Subject: Bare frame for a 10-inch FPV drone

Hello,

Our customers build their own long-range camera quadcopters. We want to sell them a bare 10-inch FPV drone frame, 2,000 a year. They add the motors, electronics, camera and battery.

Each motor with its 254 mm propeller weighs about 100 g and pushes up to 37 N. The propellers hover near 5,000 rpm, and the picture must stay steady there. Keep neighbouring propeller discs at least 35 mm apart. No motor seat may rise more than 5 mm at full thrust. Battery and camera together weigh 1.5 kg.

The bare frame must fit a case bay of 370 x 370 x 60 mm and weigh under 300 g.

It has to accept:
- motors with M3 bases, on a 19 mm cross or a 16 mm square, with 8 mm clear for the shaft end
- boards on a 30.5 mm square (M3) or a 20 mm square (M2), in a stack 18 mm high; the speed controller is 46 x 44 mm with 3 mm corner radii
- a video transmitter 30 mm square with 2 mm corner radii, on a 20 mm M2 square, which runs hot
- its antenna socket, which needs a 6.5 mm hole
- a camera 19 mm wide, held by an M2 x 6 screw on each side, its tilt set by hand
- a strapped-on 6S battery.

Crashes are normal. When one corner breaks, the pilot must be able to repair it in the field with hand tools, without disturbing the other corners, and one spare must fit any corner. The frame lands in damp grass and dust, and motor leads must not chafe on it.

The maker is a small sheet-routing shop that assembles by hand. It works sheet from one face in a single set-up. Any moulded piece must come from a plain two-plate tool.

Regards

The designer's answer:

## What the propellers and the case fix

Discs of 254 mm with 35 mm between them put neighbouring motors at least 289 mm apart. On a square that is a diagonal of 289 × √2 = 409 mm. I take 420 mm, so the motors stand 297 mm apart and the discs 43 mm.

The worst regular load is 37 N at the end of one arm. At full thrust the loaded craft, about 2.25 kg, is pushed with 148 / 2.25 = 66 N per kilogram. The 1.5 kg payload then presses on the frame with about 99 N.

The frame is drawn on its back: z points away from the battery, and the nose points to +y. In flight the battery is on top and the motors stand on the deck side of the arms.

## Choosing the cross and its root

| Choice | Option | Result |
|---|---|---|
| Layout | **equal X** | 328 mm square over the motor pads; one arm fits every corner |
| | plus, with an arm straight ahead | sets a propeller straight in front of the camera |
| | front arms set wider | clears the camera's view better, but front and rear arms differ, so one spare does not serve |
| Structure | **four separate arms** | a broken corner is one piece |
| | one-piece cross | one broken corner scraps the whole cross |
| Root | **arms between two 3 mm plates, noses butted** | the plates work as a couple 10 mm apart |
| | arms bolted apart on one 3 mm plate | a 30 mm width bends 6,530 × 21.6 / (50,000 × 67.5) = 0.042 rad, or 8 mm at the motor |
| Arm material | **carbon-epoxy** | 25 cm³ × 1.55 = 39 g each |
| | aluminium, same size | 70 g each; the four arms alone take 280 of the 300 g |

The price of the equal X is the view: from the camera's pivot, the front discs begin about 14° off straight ahead, well inside a wide picture. The buyer must still say whether that will do; if not, the camera has to move forward.

## Arm thickness: stiff enough, but not tuned to hover

The outer root screw is 33.6 mm from the centre, so the lever is 176.4 mm and the moment is 37 × 0.1764 = 6.5 N m. The arm is 16 mm wide there, less a 3.1 mm hole. At 7 mm thick the stress is 6,530 / (12.9 × 7² / 6) = 62 MPa, against 600 MPa for the sheet.

Stiffness decides the thickness. With a mean width of 15 mm and 50 GPa, the pad rises 37 × 176.4³ / (3 × 50,000 × 429) = 3.2 mm. A 6 mm arm would rise 5.0 mm and leave nothing for the joint.

With 0.11 kg at its end, the 7 mm arm rings at √(11,700 / 0.11) / 2π = 52 Hz. Hover is 83 Hz. A 10 mm arm would ring near 88 Hz, almost on the hover speed, so thicker is not better. The motors pass through 52 Hz at about 3,100 rpm, below hover.

## Holding four arms so that one can leave

Each arm ends in a 90-degree nose that lies against both neighbours. One flank has a tongue, the other its groove. The tongue's sides slope at 40 degrees to the flank. Since that is under 45 degrees, the arm still draws out lengthwise between the plates.

Three M3 screws clamp each arm, 8.6, 21.6 and 33.6 mm from the centre. The innermost only clamps, and ends in a press nut in the main plate. The middle one also carries the electronics, on the 30.5 mm square, and runs through a press nut of its own. The outer one runs 7 mm into a deck standoff.

The root moment becomes 6.53 / 0.010 = 653 N of pull in one plate and push in the other. Tightened to 1 N m, a screw clamps with about 1 / (0.2 × 0.003) = 1,670 N. Two of them would hold 2 × 1,670 × 0.2 = 670 N by friction, which is hardly any margin. Three hold 3 × 1,670 × 0.2 = 1,000 N. The butted noses help on the pressed side. After a slip the screws bear in their holes, which I keep to 3.1 mm for that reason. Yet a slip of 0.1 mm at one plate already lifts the motor by 0.1 / 10 × 176.4 = 1.8 mm, all that bending leaves of the 5 mm. That is why each root has the third screw, though it costs 1.5 g with its nut and one more screw at every arm change. It is 14 mm long and ends inside its nut, clear of the boards, with 2.5 mm of thread engaged. A 20 mm board must stand more than 1.5 mm off the main plate to clear that nut.

## Room between the decks

From the main plate inward come a 1.5 mm press-nut head, 20.5 mm for boards, a 4 mm lock nut and 1 mm of screw end. A further 3 mm keeps the screw off the top plate. That makes 30 mm, a stock standoff length. With the same 3 mm of clearance, a 25 mm standoff would leave 15.5 mm for an 18 mm stack.

The hub standoffs stand on a 47.5 mm square, and the speed controller's corners pass them by 0.5 mm. The rear four stand 34 mm apart across and 31 mm along; a 30 mm transmitter passes them by only 0.2 mm.

At the nose, two soft mounts on the standoffs hold the camera 19 mm wide. They swivel stiffly, so the builder spreads them, offers up the camera and closes them on it. The camera tilts on its own side screws.

## Pieces

| Piece | Count | Material | Process and what it asks |
|---|---|---|---|
| Arm, 7 mm | 4 | woven carbon-epoxy sheet | routed from one face, fibres along the length |
| Main plate, 3 mm | 1 | same sheet | routed; inside corners of the outline at least R2 |
| Clamp plate, 3 mm | 1 | same sheet | routed |
| Top plate, 2 mm | 1 | same sheet | routed, battery side up |
| Camera mount | 2 | TPU | moulded with 1° draft, cross hole drilled |
| Battery pad, 3 mm | 1 | EPDM rubber | die-cut from self-adhesive strip |
| Standoff, 5 x 30 | 10 | aluminium 7075-T6 | bought, anodised |
| Screws, M3 | 28 | stainless steel | bought: 4 x 14, 4 x 20, 4 x 40, 6 x 8 cap, 10 x 8 button |
| Press nuts, lock nuts | 8 + 4 | plated steel | bought |

All routed pieces get a 0.4 mm chamfer on the upper face in the same set-up. Tumbling rounds the other edges, because carbon edges cut insulation and conduct.

## Leads, strap and supply

The frame has no driven axis and no wiring of its own. Motor leads run along the arms and enter between the open decks. The battery strap goes round the top plate, between the standoffs. The antenna socket sits at the tail of the top plate.

## Assembly and changing an arm

1. Press the eight nuts into the main plate.
2. Lay on the first arm and the clamp plate, then run in that arm's three screws and its standoff, half a turn loose.
3. Slide in the opposite arm, then the other two, and fasten each the same way.
4. Push the noses home and tighten the twelve screws crosswise to 1 N m, with threadlocker.
5. Fit the other six standoffs, the lock nuts, the camera mounts, the top plate and the pad.

To change an arm, the pilot slackens the hub, removes that arm's three screws, and the M2 screw if 20 mm boards are fitted through the hub, and draws it out. The lock nut on the stack screw must be held from the side, and the round standoff may need pliers.

## Check against the brief

- **Disc gap, 35 mm:** met, 43 mm.
- **Bay, 370 x 370 x 60 mm:** met, 328 x 328 x 51 mm over pads and screw heads.
- **Mass, 300 g:** met by estimate, about 261 g with sheet at 1.55 g/cm³.
- **Rise at full thrust, 5 mm:** to be tested. Arm bending gives 3.2 mm; a slipping root adds to it.
- **Thrust, 37 N:** the arm has ample strength, and with three screws per root the friction is 53% above the need. To be tested.
- **Payload, 1.5 kg:** about 25 N on each hub standoff at full thrust; to be tested.
- **Steady picture in hover:** to be tested; 52 Hz against 83 Hz. Sideways, where propeller imbalance acts, the arm rings near 52 × 15 / 7 = 111 Hz; its twist is still to be worked out.
- **Motors, boards, antenna, camera width:** met. The motor slots take 18 to 22.6 mm circles round an 8 mm hole, and the antenna hole is 6.5 mm. The stack has 20.5 mm, and the speed controller 0.5 mm at its corners.
- **Camera tilt, battery strap:** to be tested with the builder's camera and strap. The M2 x 6 screws reach 6 − 4 = 2 mm into the camera.
- **One-face routing, two-plate tool:** met; the mount's cross hole is drilled.
- **Transmitter:** fit not shown. The corners have only 0.2 mm, which 0.1 mm of play at the standoff and 0.1 mm at the board's screws can use up; an oversize board will touch. The rear standoffs must move apart. Its cooling is to be tested.
- **One spare for any corner:** met.
- **2,000 a year:** open; the shop's hours for 8,000 arms and 6,000 plates have to be worked out.
- **Field repair without disturbing the other corners:** missed in part. Hand tools do, and the other arms stay in place, but their screws are slackened and must be tightened and locked again. The lock nut is the awkward step. The arm's thickness tolerance and the play at its nose must let it slide out and in while the other corners' screws stay tight. Both have to be worked out and tried, and a looser nose supports the root less.
- **Damp, dust and chafing:** to be tested. Plated nuts and aluminium touch carbon, which can corrode them where the coating is damaged. Stainless nuts, and sealed holes at the standoffs, must be decided on before release.

There are no washers. Heads, press nuts and standoffs press on the carbon with roughly 130 to 165 MPa, so the 1 N m must not be exceeded. Whether the sheet bears that without creeping, which would loosen the root, must be asked of its maker; if not, wider bearing faces are needed.

The model that follows still has the old nose fit and the close rear standoffs. I hold back its release until both are changed.

design.py (build123d, millimetres) builds the pieces and their assembly, and ends with product, the parts list, where each made piece names the folder of its shop programs. Its other words: bodies: what moves as one, the first standing still; joins: how the copies of a body hold; joints: a tree, each at 0 in the pose drawn; holds_by: the pair that keeps a setting, or hand, or load; order: each copy with the way it comes from, and how far; show: about six seconds of the product at work; part_of: the larger machine; carries: the load of its use; yearly: how many are made in a year; spec: the ratings, loads, sizes and flows of such a product; tools: tool points with their payload.

FILE: design.py
"""Bare true-X airframe for a 10-inch FPV quadcopter, lying on its back with the nose toward +Y."""

import math

from build123d import *


# Arms and plates are cut from carbon sheet of 50 GPa and 600 MPa at least: 0/90 faces, which run along the arms, over a core of 45-degree plies.
# At full thrust a pad rises 3 mm and the root bears 62 MPa; with its motor an arm rings near 50 Hz.
SHEET = "woven 3K T300 carbon-epoxy sheet"
LAMINATE = "phenolic laminate"

# Thicknesses, from the battery side to the clamp side
PAD_T = 3  # keeps the battery off the screw heads
TOP_T = 2
DECK_GAP = 30
MAIN_T = 3
ARM_T = 7
CLAMP_T = 3
EDGE_BREAK = 0.4  # round the face that takes the screws; tumbling rounds the other edges, to spare leads and straps
LEAD_IN = 0.3  # at the mouths of screw holes and sleeves
INSIDE_R = 2  # smallest inside corner of an outline

Z_TOP = PAD_T
Z_STANDOFF = Z_TOP + TOP_T
Z_MOUNT = Z_STANDOFF + DECK_GAP / 2
Z_MAIN = Z_STANDOFF + DECK_GAP
Z_ARM = Z_MAIN + MAIN_T
Z_CLAMP = Z_ARM + ARM_T
Z_HEADS = Z_CLAMP + CLAMP_T

# Holes and their patterns
M3, M3_PITCH = 3, 0.5
M3_CLEAR = 3.2
M3_CLOSE = 3.1  # for the twelve screws of the hub
M2_CLEAR = 2.2
PRESS_NUT_HOLE = 4.25  # 4.22 to 4.30 for a KF2-M3 broaching nut
STACK_SQUARE = 30.5  # standard 30.5 x 30.5 M3 flight-controller stack
MINI_SQUARE = 20  # standard 20 x 20 M2 board
CLAMP_SQUARE = 12.2  # innermost arm screws, midway between the centre hole and the M2 holes
HUB_SQUARE = 47.5  # outer arm screws and hub standoffs; a 46 x 44 speed controller with R3 corners passes between them
CENTRE_HOLE = 8.5

# Arm
WHEELBASE = 420
REACH = WHEELBASE / 2
ARM_ANGLES = (45, 135, 225, 315)
ROOT_W = 16
ROOT_L = 40  # the arm tapers from here
NECK_W = 14
NECK_R = 7
ROOT_GAP = 0.05  # between the noses of neighbouring arms, taken up as they are pushed home
FLARE_R = 9  # the root widens under the clamp plate
KEY_H, KEY_ANGLE = 2.8, 40  # a tongue on one flank, its groove in the other; under 45 degrees, so that an arm draws out lengthwise
MOTOR_PAD_D = 31
SHAFT_HOLE = 8
MOTOR_PCD = (18, 22.6)  # M3 motor bases: the standard 19 mm cross and the 16 mm square
MOTOR_SLOT_ANGLE = 45
MOTOR_SLOT_AT = sum(MOTOR_PCD) / 4
MOTOR_SLOT_L = (MOTOR_PCD[1] - MOTOR_PCD[0]) / 2 + M3_CLEAR

# Four-lobed hub of the clamp plate and the main plate
LOBE_R = 6
WAIST_R = 17  # hollow of each side
SADDLE_R = 30  # hollow of front and rear

# Decks
EAR_R = 3.5
NOSE_X, NOSE_Y = 13.5, 68.5
BAY_X, BAY_FRONT_Y, BAY_REAR_Y = 17, -35, -66  # a 30 x 30 video transmitter with R2 corners passes between these standoffs
MAIN_W = 30
MAIN_TAIL_Y = -73.5
MAIN_CORNER_R = 2
CHEVRON_L, CHEVRON_W, CHEVRON_ANGLE = 9.5, 3.2, 27
CHEVRON_X, CHEVRON_Y, CHEVRON_PITCH, CHEVRON_ROWS = 6.3, 32, 9.5, 4
BAY_Y = (BAY_FRONT_Y + BAY_REAR_Y) / 2
BAY_HOLE = 11
VENT_W = 1.8
VENT_RINGS = ((9.6, 13), (12.6, 18))  # distance from the bay's middle, length
TOP_W = 30
TOP_TAIL_Y = -75.5
TOP_CORNER_R = 3
WING_ANGLE = 55
WING_R = 8
NOTCH_W, NOTCH_Y, NOTCH_R = 16, 68, 2  # relief between the nose ears
WINDOW_L, WINDOW_W, WINDOW_PITCH, WINDOWS = 20, 8, 27, 4
ANTENNA_HOLE, ANTENNA_Y = 6.5, -70  # standard SMA bulkhead socket
PAD_L, PAD_W, PAD_R = 112, 22, 4

# Standoff, a stock size
STANDOFF_D = 5
STANDOFF_CHAMFER = 0.1
THREAD_DEPTH = 9

# Camera mount
CAMERA_W = 19  # standard micro FPV camera with an M2 x 6 screw on each side
MOUNT_H = DECK_GAP - 0.4
CHEEK_T = NOSE_X - CAMERA_W / 2
SLEEVE_R = CHEEK_T
CHEEK_L, CHEEK_TIP_H, CHEEK_R = 13.5, 22, 3
SLEEVE_MOUTH, SLEEVE_GRIP = STANDOFF_D + 0.2, STANDOFF_D - 0.3  # the bore tapers from end to end and grips in its narrow part
PIVOT_Y = 8.5
DRAFT = 1

# Screws
ARM_SCREW_L, STACK_SCREW_L, DECK_SCREW_L, TOP_SCREW_L = 20, 40, 8, 8
CLAMP_SCREW_L = 14  # ends inside its press nut, clear of the boards
PRESS_NUT_D, PRESS_NUT_H, PRESS_NUT_SHANK = 5.56, 1.5, 1.53  # KF2-M3
STACK_ROOM = 20.5  # for two boards on their grommets, between press nuts and stack nuts; the screws stand 1 beyond the nylon

# Ratings
THRUST = 37  # newtons at each pad: a 31 mm motor on 6S with a 10-inch propeller
PAYLOAD_KG = 1.5


def square(side, y=0):
    """The corners of a square hole pattern on the centre line, in the order of the arms."""
    return [(sx * side / 2, y + sy * side / 2) for sx, sy in ((1, 1), (-1, 1), (-1, -1), (1, -1))]


def polar(length, angle):
    return Vector(length * math.cos(math.radians(angle)), length * math.sin(math.radians(angle)))


CLAMP_POINTS = square(CLAMP_SQUARE)
STACK_POINTS = square(STACK_SQUARE)
HUB_POINTS = square(HUB_SQUARE)
END_POINTS = [(side * x, y) for x, y in ((NOSE_X, NOSE_Y), (BAY_X, BAY_FRONT_Y), (BAY_X, BAY_REAR_Y)) for side in (1, -1)]
STANDOFF_POINTS = END_POINTS + HUB_POINTS
MINI_POINTS = square(MINI_SQUARE)
BAY_POINTS = square(MINI_SQUARE, BAY_Y)
ARM_SCREW_POINTS = [(side / math.sqrt(2), 0) for side in (CLAMP_SQUARE, STACK_SQUARE, HUB_SQUARE)]
ARM_MINI_POINT = (MINI_SQUARE / math.sqrt(2), 0)
CHEVRON_PLACES = [(side * CHEVRON_X, CHEVRON_Y + row * CHEVRON_PITCH, -side * CHEVRON_ANGLE) for side in (1, -1) for row in range(CHEVRON_ROWS)]
WINDOW_POINTS = [(0, (k - (WINDOWS - 1) / 2) * WINDOW_PITCH) for k in range(WINDOWS)]


def inside_corners(face):
    """The vertices at which an outline turns sharply inward."""
    found = []
    for corner in face.outer_wire().vertices():
        probes = [Vector(corner) + polar(0.05, angle) for angle in range(5, 360, 15)]
        if sum(face.is_inside(probe) for probe in probes) > len(probes) / 2 + 1:
            found.append(corner)
    return found


def hub_outline():
    """Four round lobes, joined by a deep hollow on each side and a shallow one at front and rear."""
    lobe = Vector(HUB_POINTS[0])
    waist = Vector(LOBE_R * math.sqrt(2), 0) + polar(WAIST_R, 45)
    flank = lobe + polar(LOBE_R, -45)
    saddle = lobe + polar(LOBE_R, 180 - math.degrees(math.acos(lobe.X / (SADDLE_R + LOBE_R))))
    with BuildSketch() as hub:
        with BuildLine():
            Line(waist, flank)
            TangentArc(flank, saddle, tangent=(1, 1))
            mirror(about=Plane.YZ)
            RadiusArc(saddle, (-saddle.X, saddle.Y), SADDLE_R)
            mirror(about=Plane.XZ)
            RadiusArc((waist.X, -waist.Y), waist, WAIST_R)
            RadiusArc((-waist.X, waist.Y), (-waist.X, -waist.Y), WAIST_R)
        make_face()
    return hub.sketch


def nose_flank(angle):
    """The corners of one flank of an arm's nose, outward. Its key points anticlockwise, so each flank fits the next arm's other one."""
    nose = Vector(ROOT_GAP / math.sqrt(2), 0)
    length = (ROOT_W / 2 + FLARE_R) * math.sqrt(2) - FLARE_R
    middle, half = (CENTRE_HOLE / 2 + length) / 2, KEY_H / math.tan(math.radians(KEY_ANGLE))
    return [nose + polar(along, angle) + polar(out, angle + 90) for along, out in ((0, 0), (middle - half, 0), (middle, KEY_H), (middle + half, 0), (length, 0))]


def arm_outline():
    """A flared 90-degree nose that is keyed into both neighbours, a gently tapered beam and a round motor pad."""
    tongue, groove = nose_flank(45), nose_flank(-45)
    side = [(tongue[0].X + ROOT_W / 2 + FLARE_R, ROOT_W / 2), (ROOT_L, ROOT_W / 2), (REACH, NECK_W / 2)]
    other_side = [(x, -y) for x, y in side]
    with BuildSketch() as outline:
        with BuildLine():
            Polyline(*reversed(tongue), *groove[1:])
            RadiusArc(groove[-1], other_side[0], FLARE_R)
            Polyline(*other_side, *reversed(side))
            RadiusArc(side[0], tongue[-1], FLARE_R)
        make_face()
        fillet([outline.vertices().sort_by_distance(corner)[0] for corner in tongue[1:-1] + groove[1:-1]], INSIDE_R)
        with Locations((REACH, 0)):
            Circle(MOTOR_PAD_D / 2)
        fillet(inside_corners(outline.face()), NECK_R)
        Circle(CENTRE_HOLE / 2, mode=Mode.SUBTRACT)  # the nose clears the centre hole
    return outline.sketch


def main_outline():
    """A narrow deck through the hub, with an ear at each end standoff."""
    hub = hub_outline()
    with BuildSketch() as outline:
        with Locations((0, MAIN_TAIL_Y)):
            Rectangle(MAIN_W, NOSE_Y - MAIN_TAIL_Y, align=(Align.CENTER, Align.MIN))
        fillet(outline.vertices().group_by(Axis.Y)[0], MAIN_CORNER_R)
        with Locations((0, NOSE_Y)):
            SlotCenterToCenter(2 * NOSE_X, 2 * EAR_R)
        with Locations(*END_POINTS[2:]):
            Circle(EAR_R)
        add(hub)
        fillet(inside_corners(outline.face()), INSIDE_R)
    return outline.sketch


def top_outline():
    """A narrow deck with four wings to the hub standoffs, ears at the others and a notch over the camera."""
    ear = Vector(HUB_POINTS[0])
    flank = ear + polar(EAR_R, WING_ANGLE - 90)
    foot = Vector(TOP_W / 2, flank.Y - (flank.X - TOP_W / 2) * math.tan(math.radians(WING_ANGLE)))
    crown = ear + Vector(0, EAR_R)
    with BuildSketch() as outline:
        with BuildLine():
            Polyline(crown, (0, crown.Y), (0, foot.Y), foot, flank)
            TangentArc(flank, crown, tangent=flank - foot)
        make_face()
        mirror(about=Plane.YZ)
        mirror(about=Plane.XZ)
        with Locations((0, TOP_TAIL_Y)):
            Rectangle(TOP_W, NOSE_Y - TOP_TAIL_Y, align=(Align.CENTER, Align.MIN))
        fillet(outline.vertices().group_by(Axis.Y)[0], TOP_CORNER_R)
        fillet([v for v in inside_corners(outline.face()) if abs(v.Y) < ear.Y], WING_R)
        with Locations((0, NOSE_Y)):
            SlotCenterToCenter(2 * NOSE_X, 2 * EAR_R)
        with Locations(*END_POINTS[2:]):
            Circle(EAR_R)
        fillet(inside_corners(outline.face()), INSIDE_R)
        with Locations((0, NOTCH_Y)):
            RectangleRounded(NOTCH_W, 2 * NOTCH_W, NOTCH_R, align=(Align.CENTER, Align.MIN), mode=Mode.SUBTRACT)
        fillet([v for v in outline.vertices().group_by(Axis.Y)[-1] if abs(v.X) < NOSE_X - 1], NOTCH_R)
    return outline.sketch


def make_arm():
    outline = arm_outline()
    with BuildPart() as arm:
        extrude(outline, ARM_T, dir=(0, 0, 1))
        chamfer(arm.edges().group_by(Axis.Z)[-1], EDGE_BREAK)
        with Locations(Plane.XY.offset(ARM_T)):
            with Locations(*ARM_SCREW_POINTS):
                CounterSinkHole(M3_CLOSE / 2, M3_CLOSE / 2 + LEAD_IN, counter_sink_angle=90)
            with Locations(ARM_MINI_POINT):
                Hole(M2_CLEAR / 2)
            with Locations((REACH, 0)):
                Hole(SHAFT_HOLE / 2)
        with BuildSketch():
            with Locations((REACH, 0)):
                with PolarLocations(MOTOR_SLOT_AT, 4, start_angle=MOTOR_SLOT_ANGLE):
                    SlotOverall(MOTOR_SLOT_L, M3_CLEAR)
        extrude(amount=ARM_T, mode=Mode.SUBTRACT)
    return arm.part


def make_clamp_plate():
    outline = hub_outline()
    with BuildPart() as plate:
        extrude(outline, CLAMP_T, dir=(0, 0, 1))
        chamfer(plate.edges().group_by(Axis.Z)[-1], EDGE_BREAK)
        with Locations(Plane.XY.offset(CLAMP_T)):
            Hole(CENTRE_HOLE / 2)
            with Locations(*CLAMP_POINTS, *STACK_POINTS, *HUB_POINTS):
                CounterSinkHole(M3_CLOSE / 2, M3_CLOSE / 2 + LEAD_IN, counter_sink_angle=90)
            with Locations(*MINI_POINTS):
                Hole(M2_CLEAR / 2)
    return plate.part


def make_main_plate():
    outline = main_outline()
    with BuildPart() as plate:
        extrude(outline, MAIN_T, dir=(0, 0, 1))
        chamfer(plate.edges().group_by(Axis.Z)[-1], EDGE_BREAK)
        with Locations(Plane.XY.offset(MAIN_T)):
            Hole(CENTRE_HOLE / 2)
            with Locations(*HUB_POINTS):
                CounterSinkHole(M3_CLOSE / 2, M3_CLOSE / 2 + LEAD_IN, counter_sink_angle=90)
            with Locations(*END_POINTS):
                CounterSinkHole(M3_CLEAR / 2, M3_CLEAR / 2 + LEAD_IN, counter_sink_angle=90)
            with Locations(*STACK_POINTS, *CLAMP_POINTS):
                Hole(PRESS_NUT_HOLE / 2)
            with Locations(*MINI_POINTS, *BAY_POINTS):
                Hole(M2_CLEAR / 2)
            with Locations((0, BAY_Y)):
                Hole(BAY_HOLE / 2)
        with BuildSketch():
            with Locations(*[Location((x, y), angle) for x, y, angle in CHEVRON_PLACES]):
                SlotOverall(CHEVRON_L, CHEVRON_W)
            with Locations((0, BAY_Y)):
                for distance, length in VENT_RINGS:
                    with PolarLocations(distance, 4):
                        SlotOverall(length, VENT_W, rotation=90)
        extrude(amount=MAIN_T, mode=Mode.SUBTRACT)
    return plate.part


def make_top_plate():
    """Built with its battery side up."""
    outline = top_outline()
    with BuildPart() as plate:
        extrude(outline, TOP_T, dir=(0, 0, 1))
        chamfer(plate.edges().group_by(Axis.Z)[-1], EDGE_BREAK)
        with Locations(Plane.XY.offset(TOP_T)):
            with Locations(*STANDOFF_POINTS):
                CounterSinkHole(M3_CLEAR / 2, M3_CLEAR / 2 + LEAD_IN, counter_sink_angle=90)
            with Locations((0, ANTENNA_Y)):
                Hole(ANTENNA_HOLE / 2)
        with BuildSketch():
            with Locations(*WINDOW_POINTS):
                SlotOverall(WINDOW_L, WINDOW_W, rotation=90)
        extrude(amount=TOP_T, mode=Mode.SUBTRACT)
    return plate.part


def sleeve_bore():
    """Half the section of the mount's bore, from its wide end to its tight one."""
    mouth, grip, end = SLEEVE_MOUTH / 2, SLEEVE_GRIP / 2, MOUNT_H / 2
    return [(0, -end), (mouth + LEAD_IN, -end), (mouth, LEAD_IN - end), (grip, end - LEAD_IN), (grip + LEAD_IN, end), (0, end)]


def mount_moulding():
    """A soft sleeve with a cheek for the camera, as it leaves the mould."""
    with BuildPart() as moulding:
        with BuildSketch():
            Circle(SLEEVE_R)
            Rectangle(CHEEK_T, CHEEK_L, align=(Align.MAX, Align.MIN))
        extrude(amount=MOUNT_H / 2, taper=DRAFT)
        with BuildSketch(Plane.YZ):
            Polygon((SLEEVE_R, MOUNT_H / 2), (CHEEK_L, CHEEK_TIP_H / 2), (CHEEK_L, MOUNT_H / 2), align=None)
        extrude(amount=CHEEK_T, both=True, mode=Mode.SUBTRACT)
        fillet(moulding.edges().filter_by(Axis.X).sort_by(Axis.Y)[-2], CHEEK_R)
        mirror(about=Plane.XY)
        with BuildSketch(Plane.XZ):
            Polygon(*sleeve_bore(), align=None)
        revolve(axis=Axis.Z, mode=Mode.SUBTRACT)
    return moulding.part


def make_camera_mount():
    """Turned over, the same piece serves the other side."""
    moulding = mount_moulding()
    with BuildPart() as mount:
        add(moulding)
        with Locations(Plane.YZ):
            with Locations((PIVOT_Y, 0)):
                Hole(M2_CLEAR / 2)
    return mount.part


def make_battery_pad():
    """Self-adhesive non-slip rubber under the battery."""
    with BuildPart() as pad:
        with BuildSketch():
            RectangleRounded(PAD_W, PAD_L, PAD_R)
        extrude(amount=PAD_T)
    return pad.part


def cap_screw(length):
    """ISO 4762 M3."""
    head_d, head_h, key, socket = 5.5, 3, 2.5, 1.65
    with BuildPart() as screw:
        Cylinder(head_d / 2, head_h, align=(Align.CENTER, Align.CENTER, Align.MIN))
        Cylinder(M3 / 2, length, align=(Align.CENTER, Align.CENTER, Align.MAX))
        ends = screw.edges().filter_by(GeomType.CIRCLE).sort_by(Axis.Z)
        chamfer([ends[0], ends[-1]], LEAD_IN)
        with BuildSketch(Plane.XY.offset(head_h)):
            RegularPolygon(key / 2, 6, major_radius=False)
        extrude(amount=-socket, mode=Mode.SUBTRACT)
    return screw.part


def make_arm_screw():
    return cap_screw(ARM_SCREW_L)


def make_stack_screw():
    return cap_screw(STACK_SCREW_L)


def make_clamp_screw():
    return cap_screw(CLAMP_SCREW_L)


def make_deck_screw():
    return cap_screw(DECK_SCREW_L)


def make_top_screw():
    """ISO 7380 M3."""
    head_d, head_h, rim, flat_d, dome_r, key, socket = 5.7, 1.65, 0.25, 2.5, 3.5, 2, 1.1
    with BuildPart() as screw:
        with BuildSketch(Plane.XZ):
            with BuildLine():
                Polyline((flat_d / 2, head_h), (0, head_h), (0, -TOP_SCREW_L), (M3 / 2 - LEAD_IN, -TOP_SCREW_L), (M3 / 2, LEAD_IN - TOP_SCREW_L), (M3 / 2, 0), (head_d / 2, 0), (head_d / 2, rim))
                RadiusArc((flat_d / 2, head_h), (head_d / 2, rim), dome_r)
            make_face()
        revolve(axis=Axis.Z)
        with BuildSketch(Plane.XY.offset(head_h)):
            RegularPolygon(key / 2, 6, major_radius=False)
        extrude(amount=-socket, mode=Mode.SUBTRACT)
    return screw.part


def make_standoff():
    """A round aluminium spacer, tapped M3 from both ends."""
    with BuildPart() as standoff:
        Cylinder(STANDOFF_D / 2, DECK_GAP, align=(Align.CENTER, Align.CENTER, Align.MIN))
        with Locations(Plane.XY.offset(DECK_GAP), Rotation(180, 0, 0)):
            Hole(M3 / 2, THREAD_DEPTH)
        ends = standoff.edges().filter_by(GeomType.CIRCLE).group_by(Axis.Z)
        chamfer(ends[0] + ends[-1], STANDOFF_CHAMFER)
    return standoff.part


def make_press_nut():
    """Broaching nut KF2-M3, made for laminates."""
    shank_d = PRESS_NUT_HOLE + 0.05  # its knurl, 4.68 over the teeth, cuts into the wall of the hole and is drawn plain
    with BuildPart() as nut:
        Cylinder(PRESS_NUT_D / 2, PRESS_NUT_H, align=(Align.CENTER, Align.CENTER, Align.MIN))
        Cylinder(shank_d / 2, PRESS_NUT_SHANK, align=(Align.CENTER, Align.CENTER, Align.MAX))
        Hole(M3 / 2)
    return nut.part


def make_stack_nut():
    """ISO 10511 M3."""
    flats, hex_h, height, collar_d = 5.5, 2.4, 4, 5.2
    with BuildPart() as nut:
        with BuildSketch():
            RegularPolygon(flats / 2, 6, major_radius=False)
        extrude(amount=hex_h)
        Cylinder(collar_d / 2, height, align=(Align.CENTER, Align.CENTER, Align.MIN))
        chamfer(nut.edges().sort_by(Axis.Z)[-1], EDGE_BREAK)
        Hole(M3 / 2)
    return nut.part


if __name__ == "__main__":
    arm, standoff, mount = make_arm(), make_standoff(), make_camera_mount()
    arm_screw, stack_screw, deck_screw, top_screw = make_arm_screw(), make_stack_screw(), make_deck_screw(), make_top_screw()
    clamp_screw, press_nut, stack_nut = make_clamp_screw(), make_press_nut(), make_stack_nut()
    over = Rot(0, 180, 0)
    assembly = Compound(children=[
        Pos(0, 0, Z_MAIN) * make_main_plate(),  # Main plate-1
        *[Pos(0, 0, Z_ARM) * Rot(0, 0, angle) * arm for angle in ARM_ANGLES],  # Arm
        Pos(0, 0, Z_CLAMP) * make_clamp_plate(),  # Clamp plate-1
        Pos(0, 0, Z_STANDOFF) * over * make_top_plate(),  # Top plate-1
        *[Pos(x, y, Z_STANDOFF) * standoff for x, y in STANDOFF_POINTS],  # Standoff
        Pos(NOSE_X, NOSE_Y, Z_MOUNT) * mount,  # Camera mount-1
        Pos(-NOSE_X, NOSE_Y, Z_MOUNT) * over * mount,  # Camera mount-2
        Pos(0, 0, 0) * make_battery_pad(),  # Battery pad-1
        *[Pos(x, y, Z_HEADS) * arm_screw for x, y in HUB_POINTS],  # Arm screw
        *[Pos(x, y, Z_HEADS) * stack_screw for x, y in STACK_POINTS],  # Stack screw
        *[Pos(x, y, Z_HEADS) * clamp_screw for x, y in CLAMP_POINTS],  # Clamp screw
        *[Pos(x, y, Z_ARM) * deck_screw for x, y in END_POINTS],  # Deck screw
        *[Pos(x, y, Z_TOP) * over * top_screw for x, y in STANDOFF_POINTS],  # Top screw
        *[Pos(x, y, Z_MAIN) * over * press_nut for x, y in STACK_POINTS + CLAMP_POINTS],  # Press nut
        *[Pos(x, y, Z_MAIN - PRESS_NUT_H - STACK_ROOM) * over * stack_nut for x, y in STACK_POINTS],  # Stack nut
    ])


def copies(piece, last, first=1):
    return [f"{piece}-{k}" for k in range(first, last + 1)]


def root_screws(k):
    """The steps that fasten one arm."""
    return [{"put": [f"Clamp screw-{k}"], "from": UP, "travel": 30},
            {"put": [f"Stack screw-{k}"], "from": UP, "travel": 50},
            {"put": [f"Standoff-{len(END_POINTS) + k}"], "from": DOWN, "travel": 30},
            {"put": [f"Arm screw-{k}"], "from": UP, "travel": 30}]


UP, DOWN = [0, 0, 1], [0, 0, -1]
CARBON = "#1c1d1f plastic"  # satin black resin over a checked weave

# The frame is sold bare: motors, boards, camera, battery and their leads are the builder's, so it has no drives and no cables.
product = {
    "name": "10-inch FPV drone frame",
    "yearly": 2000,
    "part_of": "10-inch FPV quadcopter",
    "pieces": {
        "Main plate": {"folder": "main_plate", "material": LAMINATE, "stock": SHEET, "finish": CARBON},
        "Arm": {"folder": "arm", "material": LAMINATE, "stock": SHEET, "finish": CARBON},
        "Clamp plate": {"folder": "clamp_plate", "material": LAMINATE, "stock": SHEET, "finish": CARBON},
        "Top plate": {"folder": "top_plate", "material": LAMINATE, "stock": SHEET, "finish": CARBON},
        "Standoff": {"bought": f"round aluminium spacer {STANDOFF_D} x {DECK_GAP}, tapped M3 at both ends", "material": "aluminium 7075-T6", "finish": "black anodised", "grams": 1.3,
                     "threads": [{"male": False, "d": M3, "pitch": M3_PITCH, "from": [0, 0, start], "to": [0, 0, end]}
                                 for start, end in ((0, THREAD_DEPTH), (DECK_GAP, DECK_GAP - THREAD_DEPTH))]},
        "Camera mount": {"folder": "camera_mount", "material": "TPU", "finish": "#e01e2d plastic"},
        "Battery pad": {"folder": "battery_pad", "material": "rubber EPDM", "finish": "black rubber"},
        "Arm screw": {"bought": f"ISO4762 M3x{ARM_SCREW_L}", "finish": "stainless steel"},
        "Stack screw": {"bought": f"socket cap screw M3x{STACK_SCREW_L}, threaded to the head", "material": "stainless steel 304", "finish": "stainless steel", "grams": 2.3,
                        "threads": [{"male": True, "d": M3, "pitch": M3_PITCH, "from": [0, 0, 0], "to": [0, 0, -STACK_SCREW_L]}]},
        "Clamp screw": {"bought": f"socket cap screw M3x{CLAMP_SCREW_L}, threaded to the head", "material": "stainless steel 304", "finish": "stainless steel", "grams": 1.1,
                        "threads": [{"male": True, "d": M3, "pitch": M3_PITCH, "from": [0, 0, 0], "to": [0, 0, -CLAMP_SCREW_L]}]},
        "Deck screw": {"bought": f"ISO4762 M3x{DECK_SCREW_L}", "material": "stainless steel 304", "finish": "blackened steel"},
        "Top screw": {"bought": f"ISO7380 M3x{TOP_SCREW_L}", "material": "stainless steel 304", "finish": "blackened steel"},
        "Press nut": {"bought": "knurled broaching nut KF2-M3", "material": "mild steel S235", "finish": "zinc steel", "grams": 0.35,
                      "threads": [{"male": False, "d": M3, "pitch": M3_PITCH, "from": [0, 0, PRESS_NUT_H], "to": [0, 0, -PRESS_NUT_SHANK]}]},
        "Stack nut": {"bought": "ISO10511 M3", "finish": "blackened steel"},  # black zinc plate
    },
    "bodies": {"frame": ["Main plate-1"], "first mount": ["Camera mount-1"], "second mount": ["Camera mount-2"]},
    # The stack nuts clamp nothing until the builder's boards are in; their nylon inserts keep them in place.
    "joins": [*[[nut, "Main plate-1", "press"] for nut in copies("Press nut", 8)], ["Battery pad-1", "Top plate-1", "glue"]],
    # Each mount turns stiffly on its standoff, so that the cheeks can be spread to take the camera; a fitted camera stops them.
    "joints": [
        {"name": "first mount swivel", "type": "hinge", "on": "frame", "moves": "first mount", "at": [NOSE_X, NOSE_Y, Z_MOUNT], "axis": DOWN, "holds_by": ["Camera mount-1", "Standoff-1"]},
        {"name": "second mount swivel", "type": "hinge", "on": "frame", "moves": "second mount", "at": [-NOSE_X, NOSE_Y, Z_MOUNT], "axis": UP, "holds_by": ["Camera mount-2", "Standoff-2"]},
    ],
    # The first arm is gripped until its screws are in. The others slide home between the plates, one at a time, and are held there.
    # The hub's screws stay half a turn loose until all four noses are seated, and are then tightened crosswise.
    "order": [
        {"put": ["Main plate-1"]},
        {"put": copies("Press nut", 8), "from": DOWN, "travel": 10},
        {"put": ["Arm-1"], "from": UP, "travel": 15},
        {"put": ["Clamp plate-1"], "from": UP, "travel": 15},
        *root_screws(1),
        *[step for k in (3, 2, 4) for step in ({"put": [f"Arm-{k}"], "from": list(polar(1, ARM_ANGLES[k - 1])), "travel": 50}, *root_screws(k))],
        {"put": copies("Standoff", 6), "from": DOWN, "travel": 30},
        {"put": copies("Deck screw", 6), "from": UP, "travel": 25},
        {"put": copies("Stack nut", 4), "from": DOWN, "travel": 25},
        {"put": copies("Camera mount", 2), "from": DOWN, "travel": 40},
        {"put": ["Top plate-1"], "from": DOWN, "travel": 15},
        {"put": copies("Top screw", 10), "from": DOWN, "travel": 15},
        {"put": ["Battery pad-1"], "from": DOWN, "travel": 10},
    ],
    "show": [
        {"move": {"first mount swivel": 180, "second mount swivel": 180}, "seconds": 2},
        {"move": {"first mount swivel": 35, "second mount swivel": 35}, "seconds": 2},
        {"move": {"first mount swivel": 0, "second mount swivel": 0}, "seconds": 2},
    ],
    "tools": [{"on": "Battery pad-1", "at": [0, 0, 0], "payload_kg": PAYLOAD_KG}],
    "carries": [{"on": copies("Arm", 4), "newtons": 4 * THRUST}],
    "spec": {
        "size": [328, 328, 51],
        "grams": 240,
        "mates": [["Main plate-1", f"holes {STACK_SQUARE}"], ["Main plate-1", f"holes {MINI_SQUARE}"]],
        "loads": [{"on": name, "newtons": THRUST, "way": DOWN, "at": [polar(REACH, angle).X, polar(REACH, angle).Y, Z_ARM]} for name, angle in zip(copies("Arm", 4), ARM_ANGLES)],
    },
}
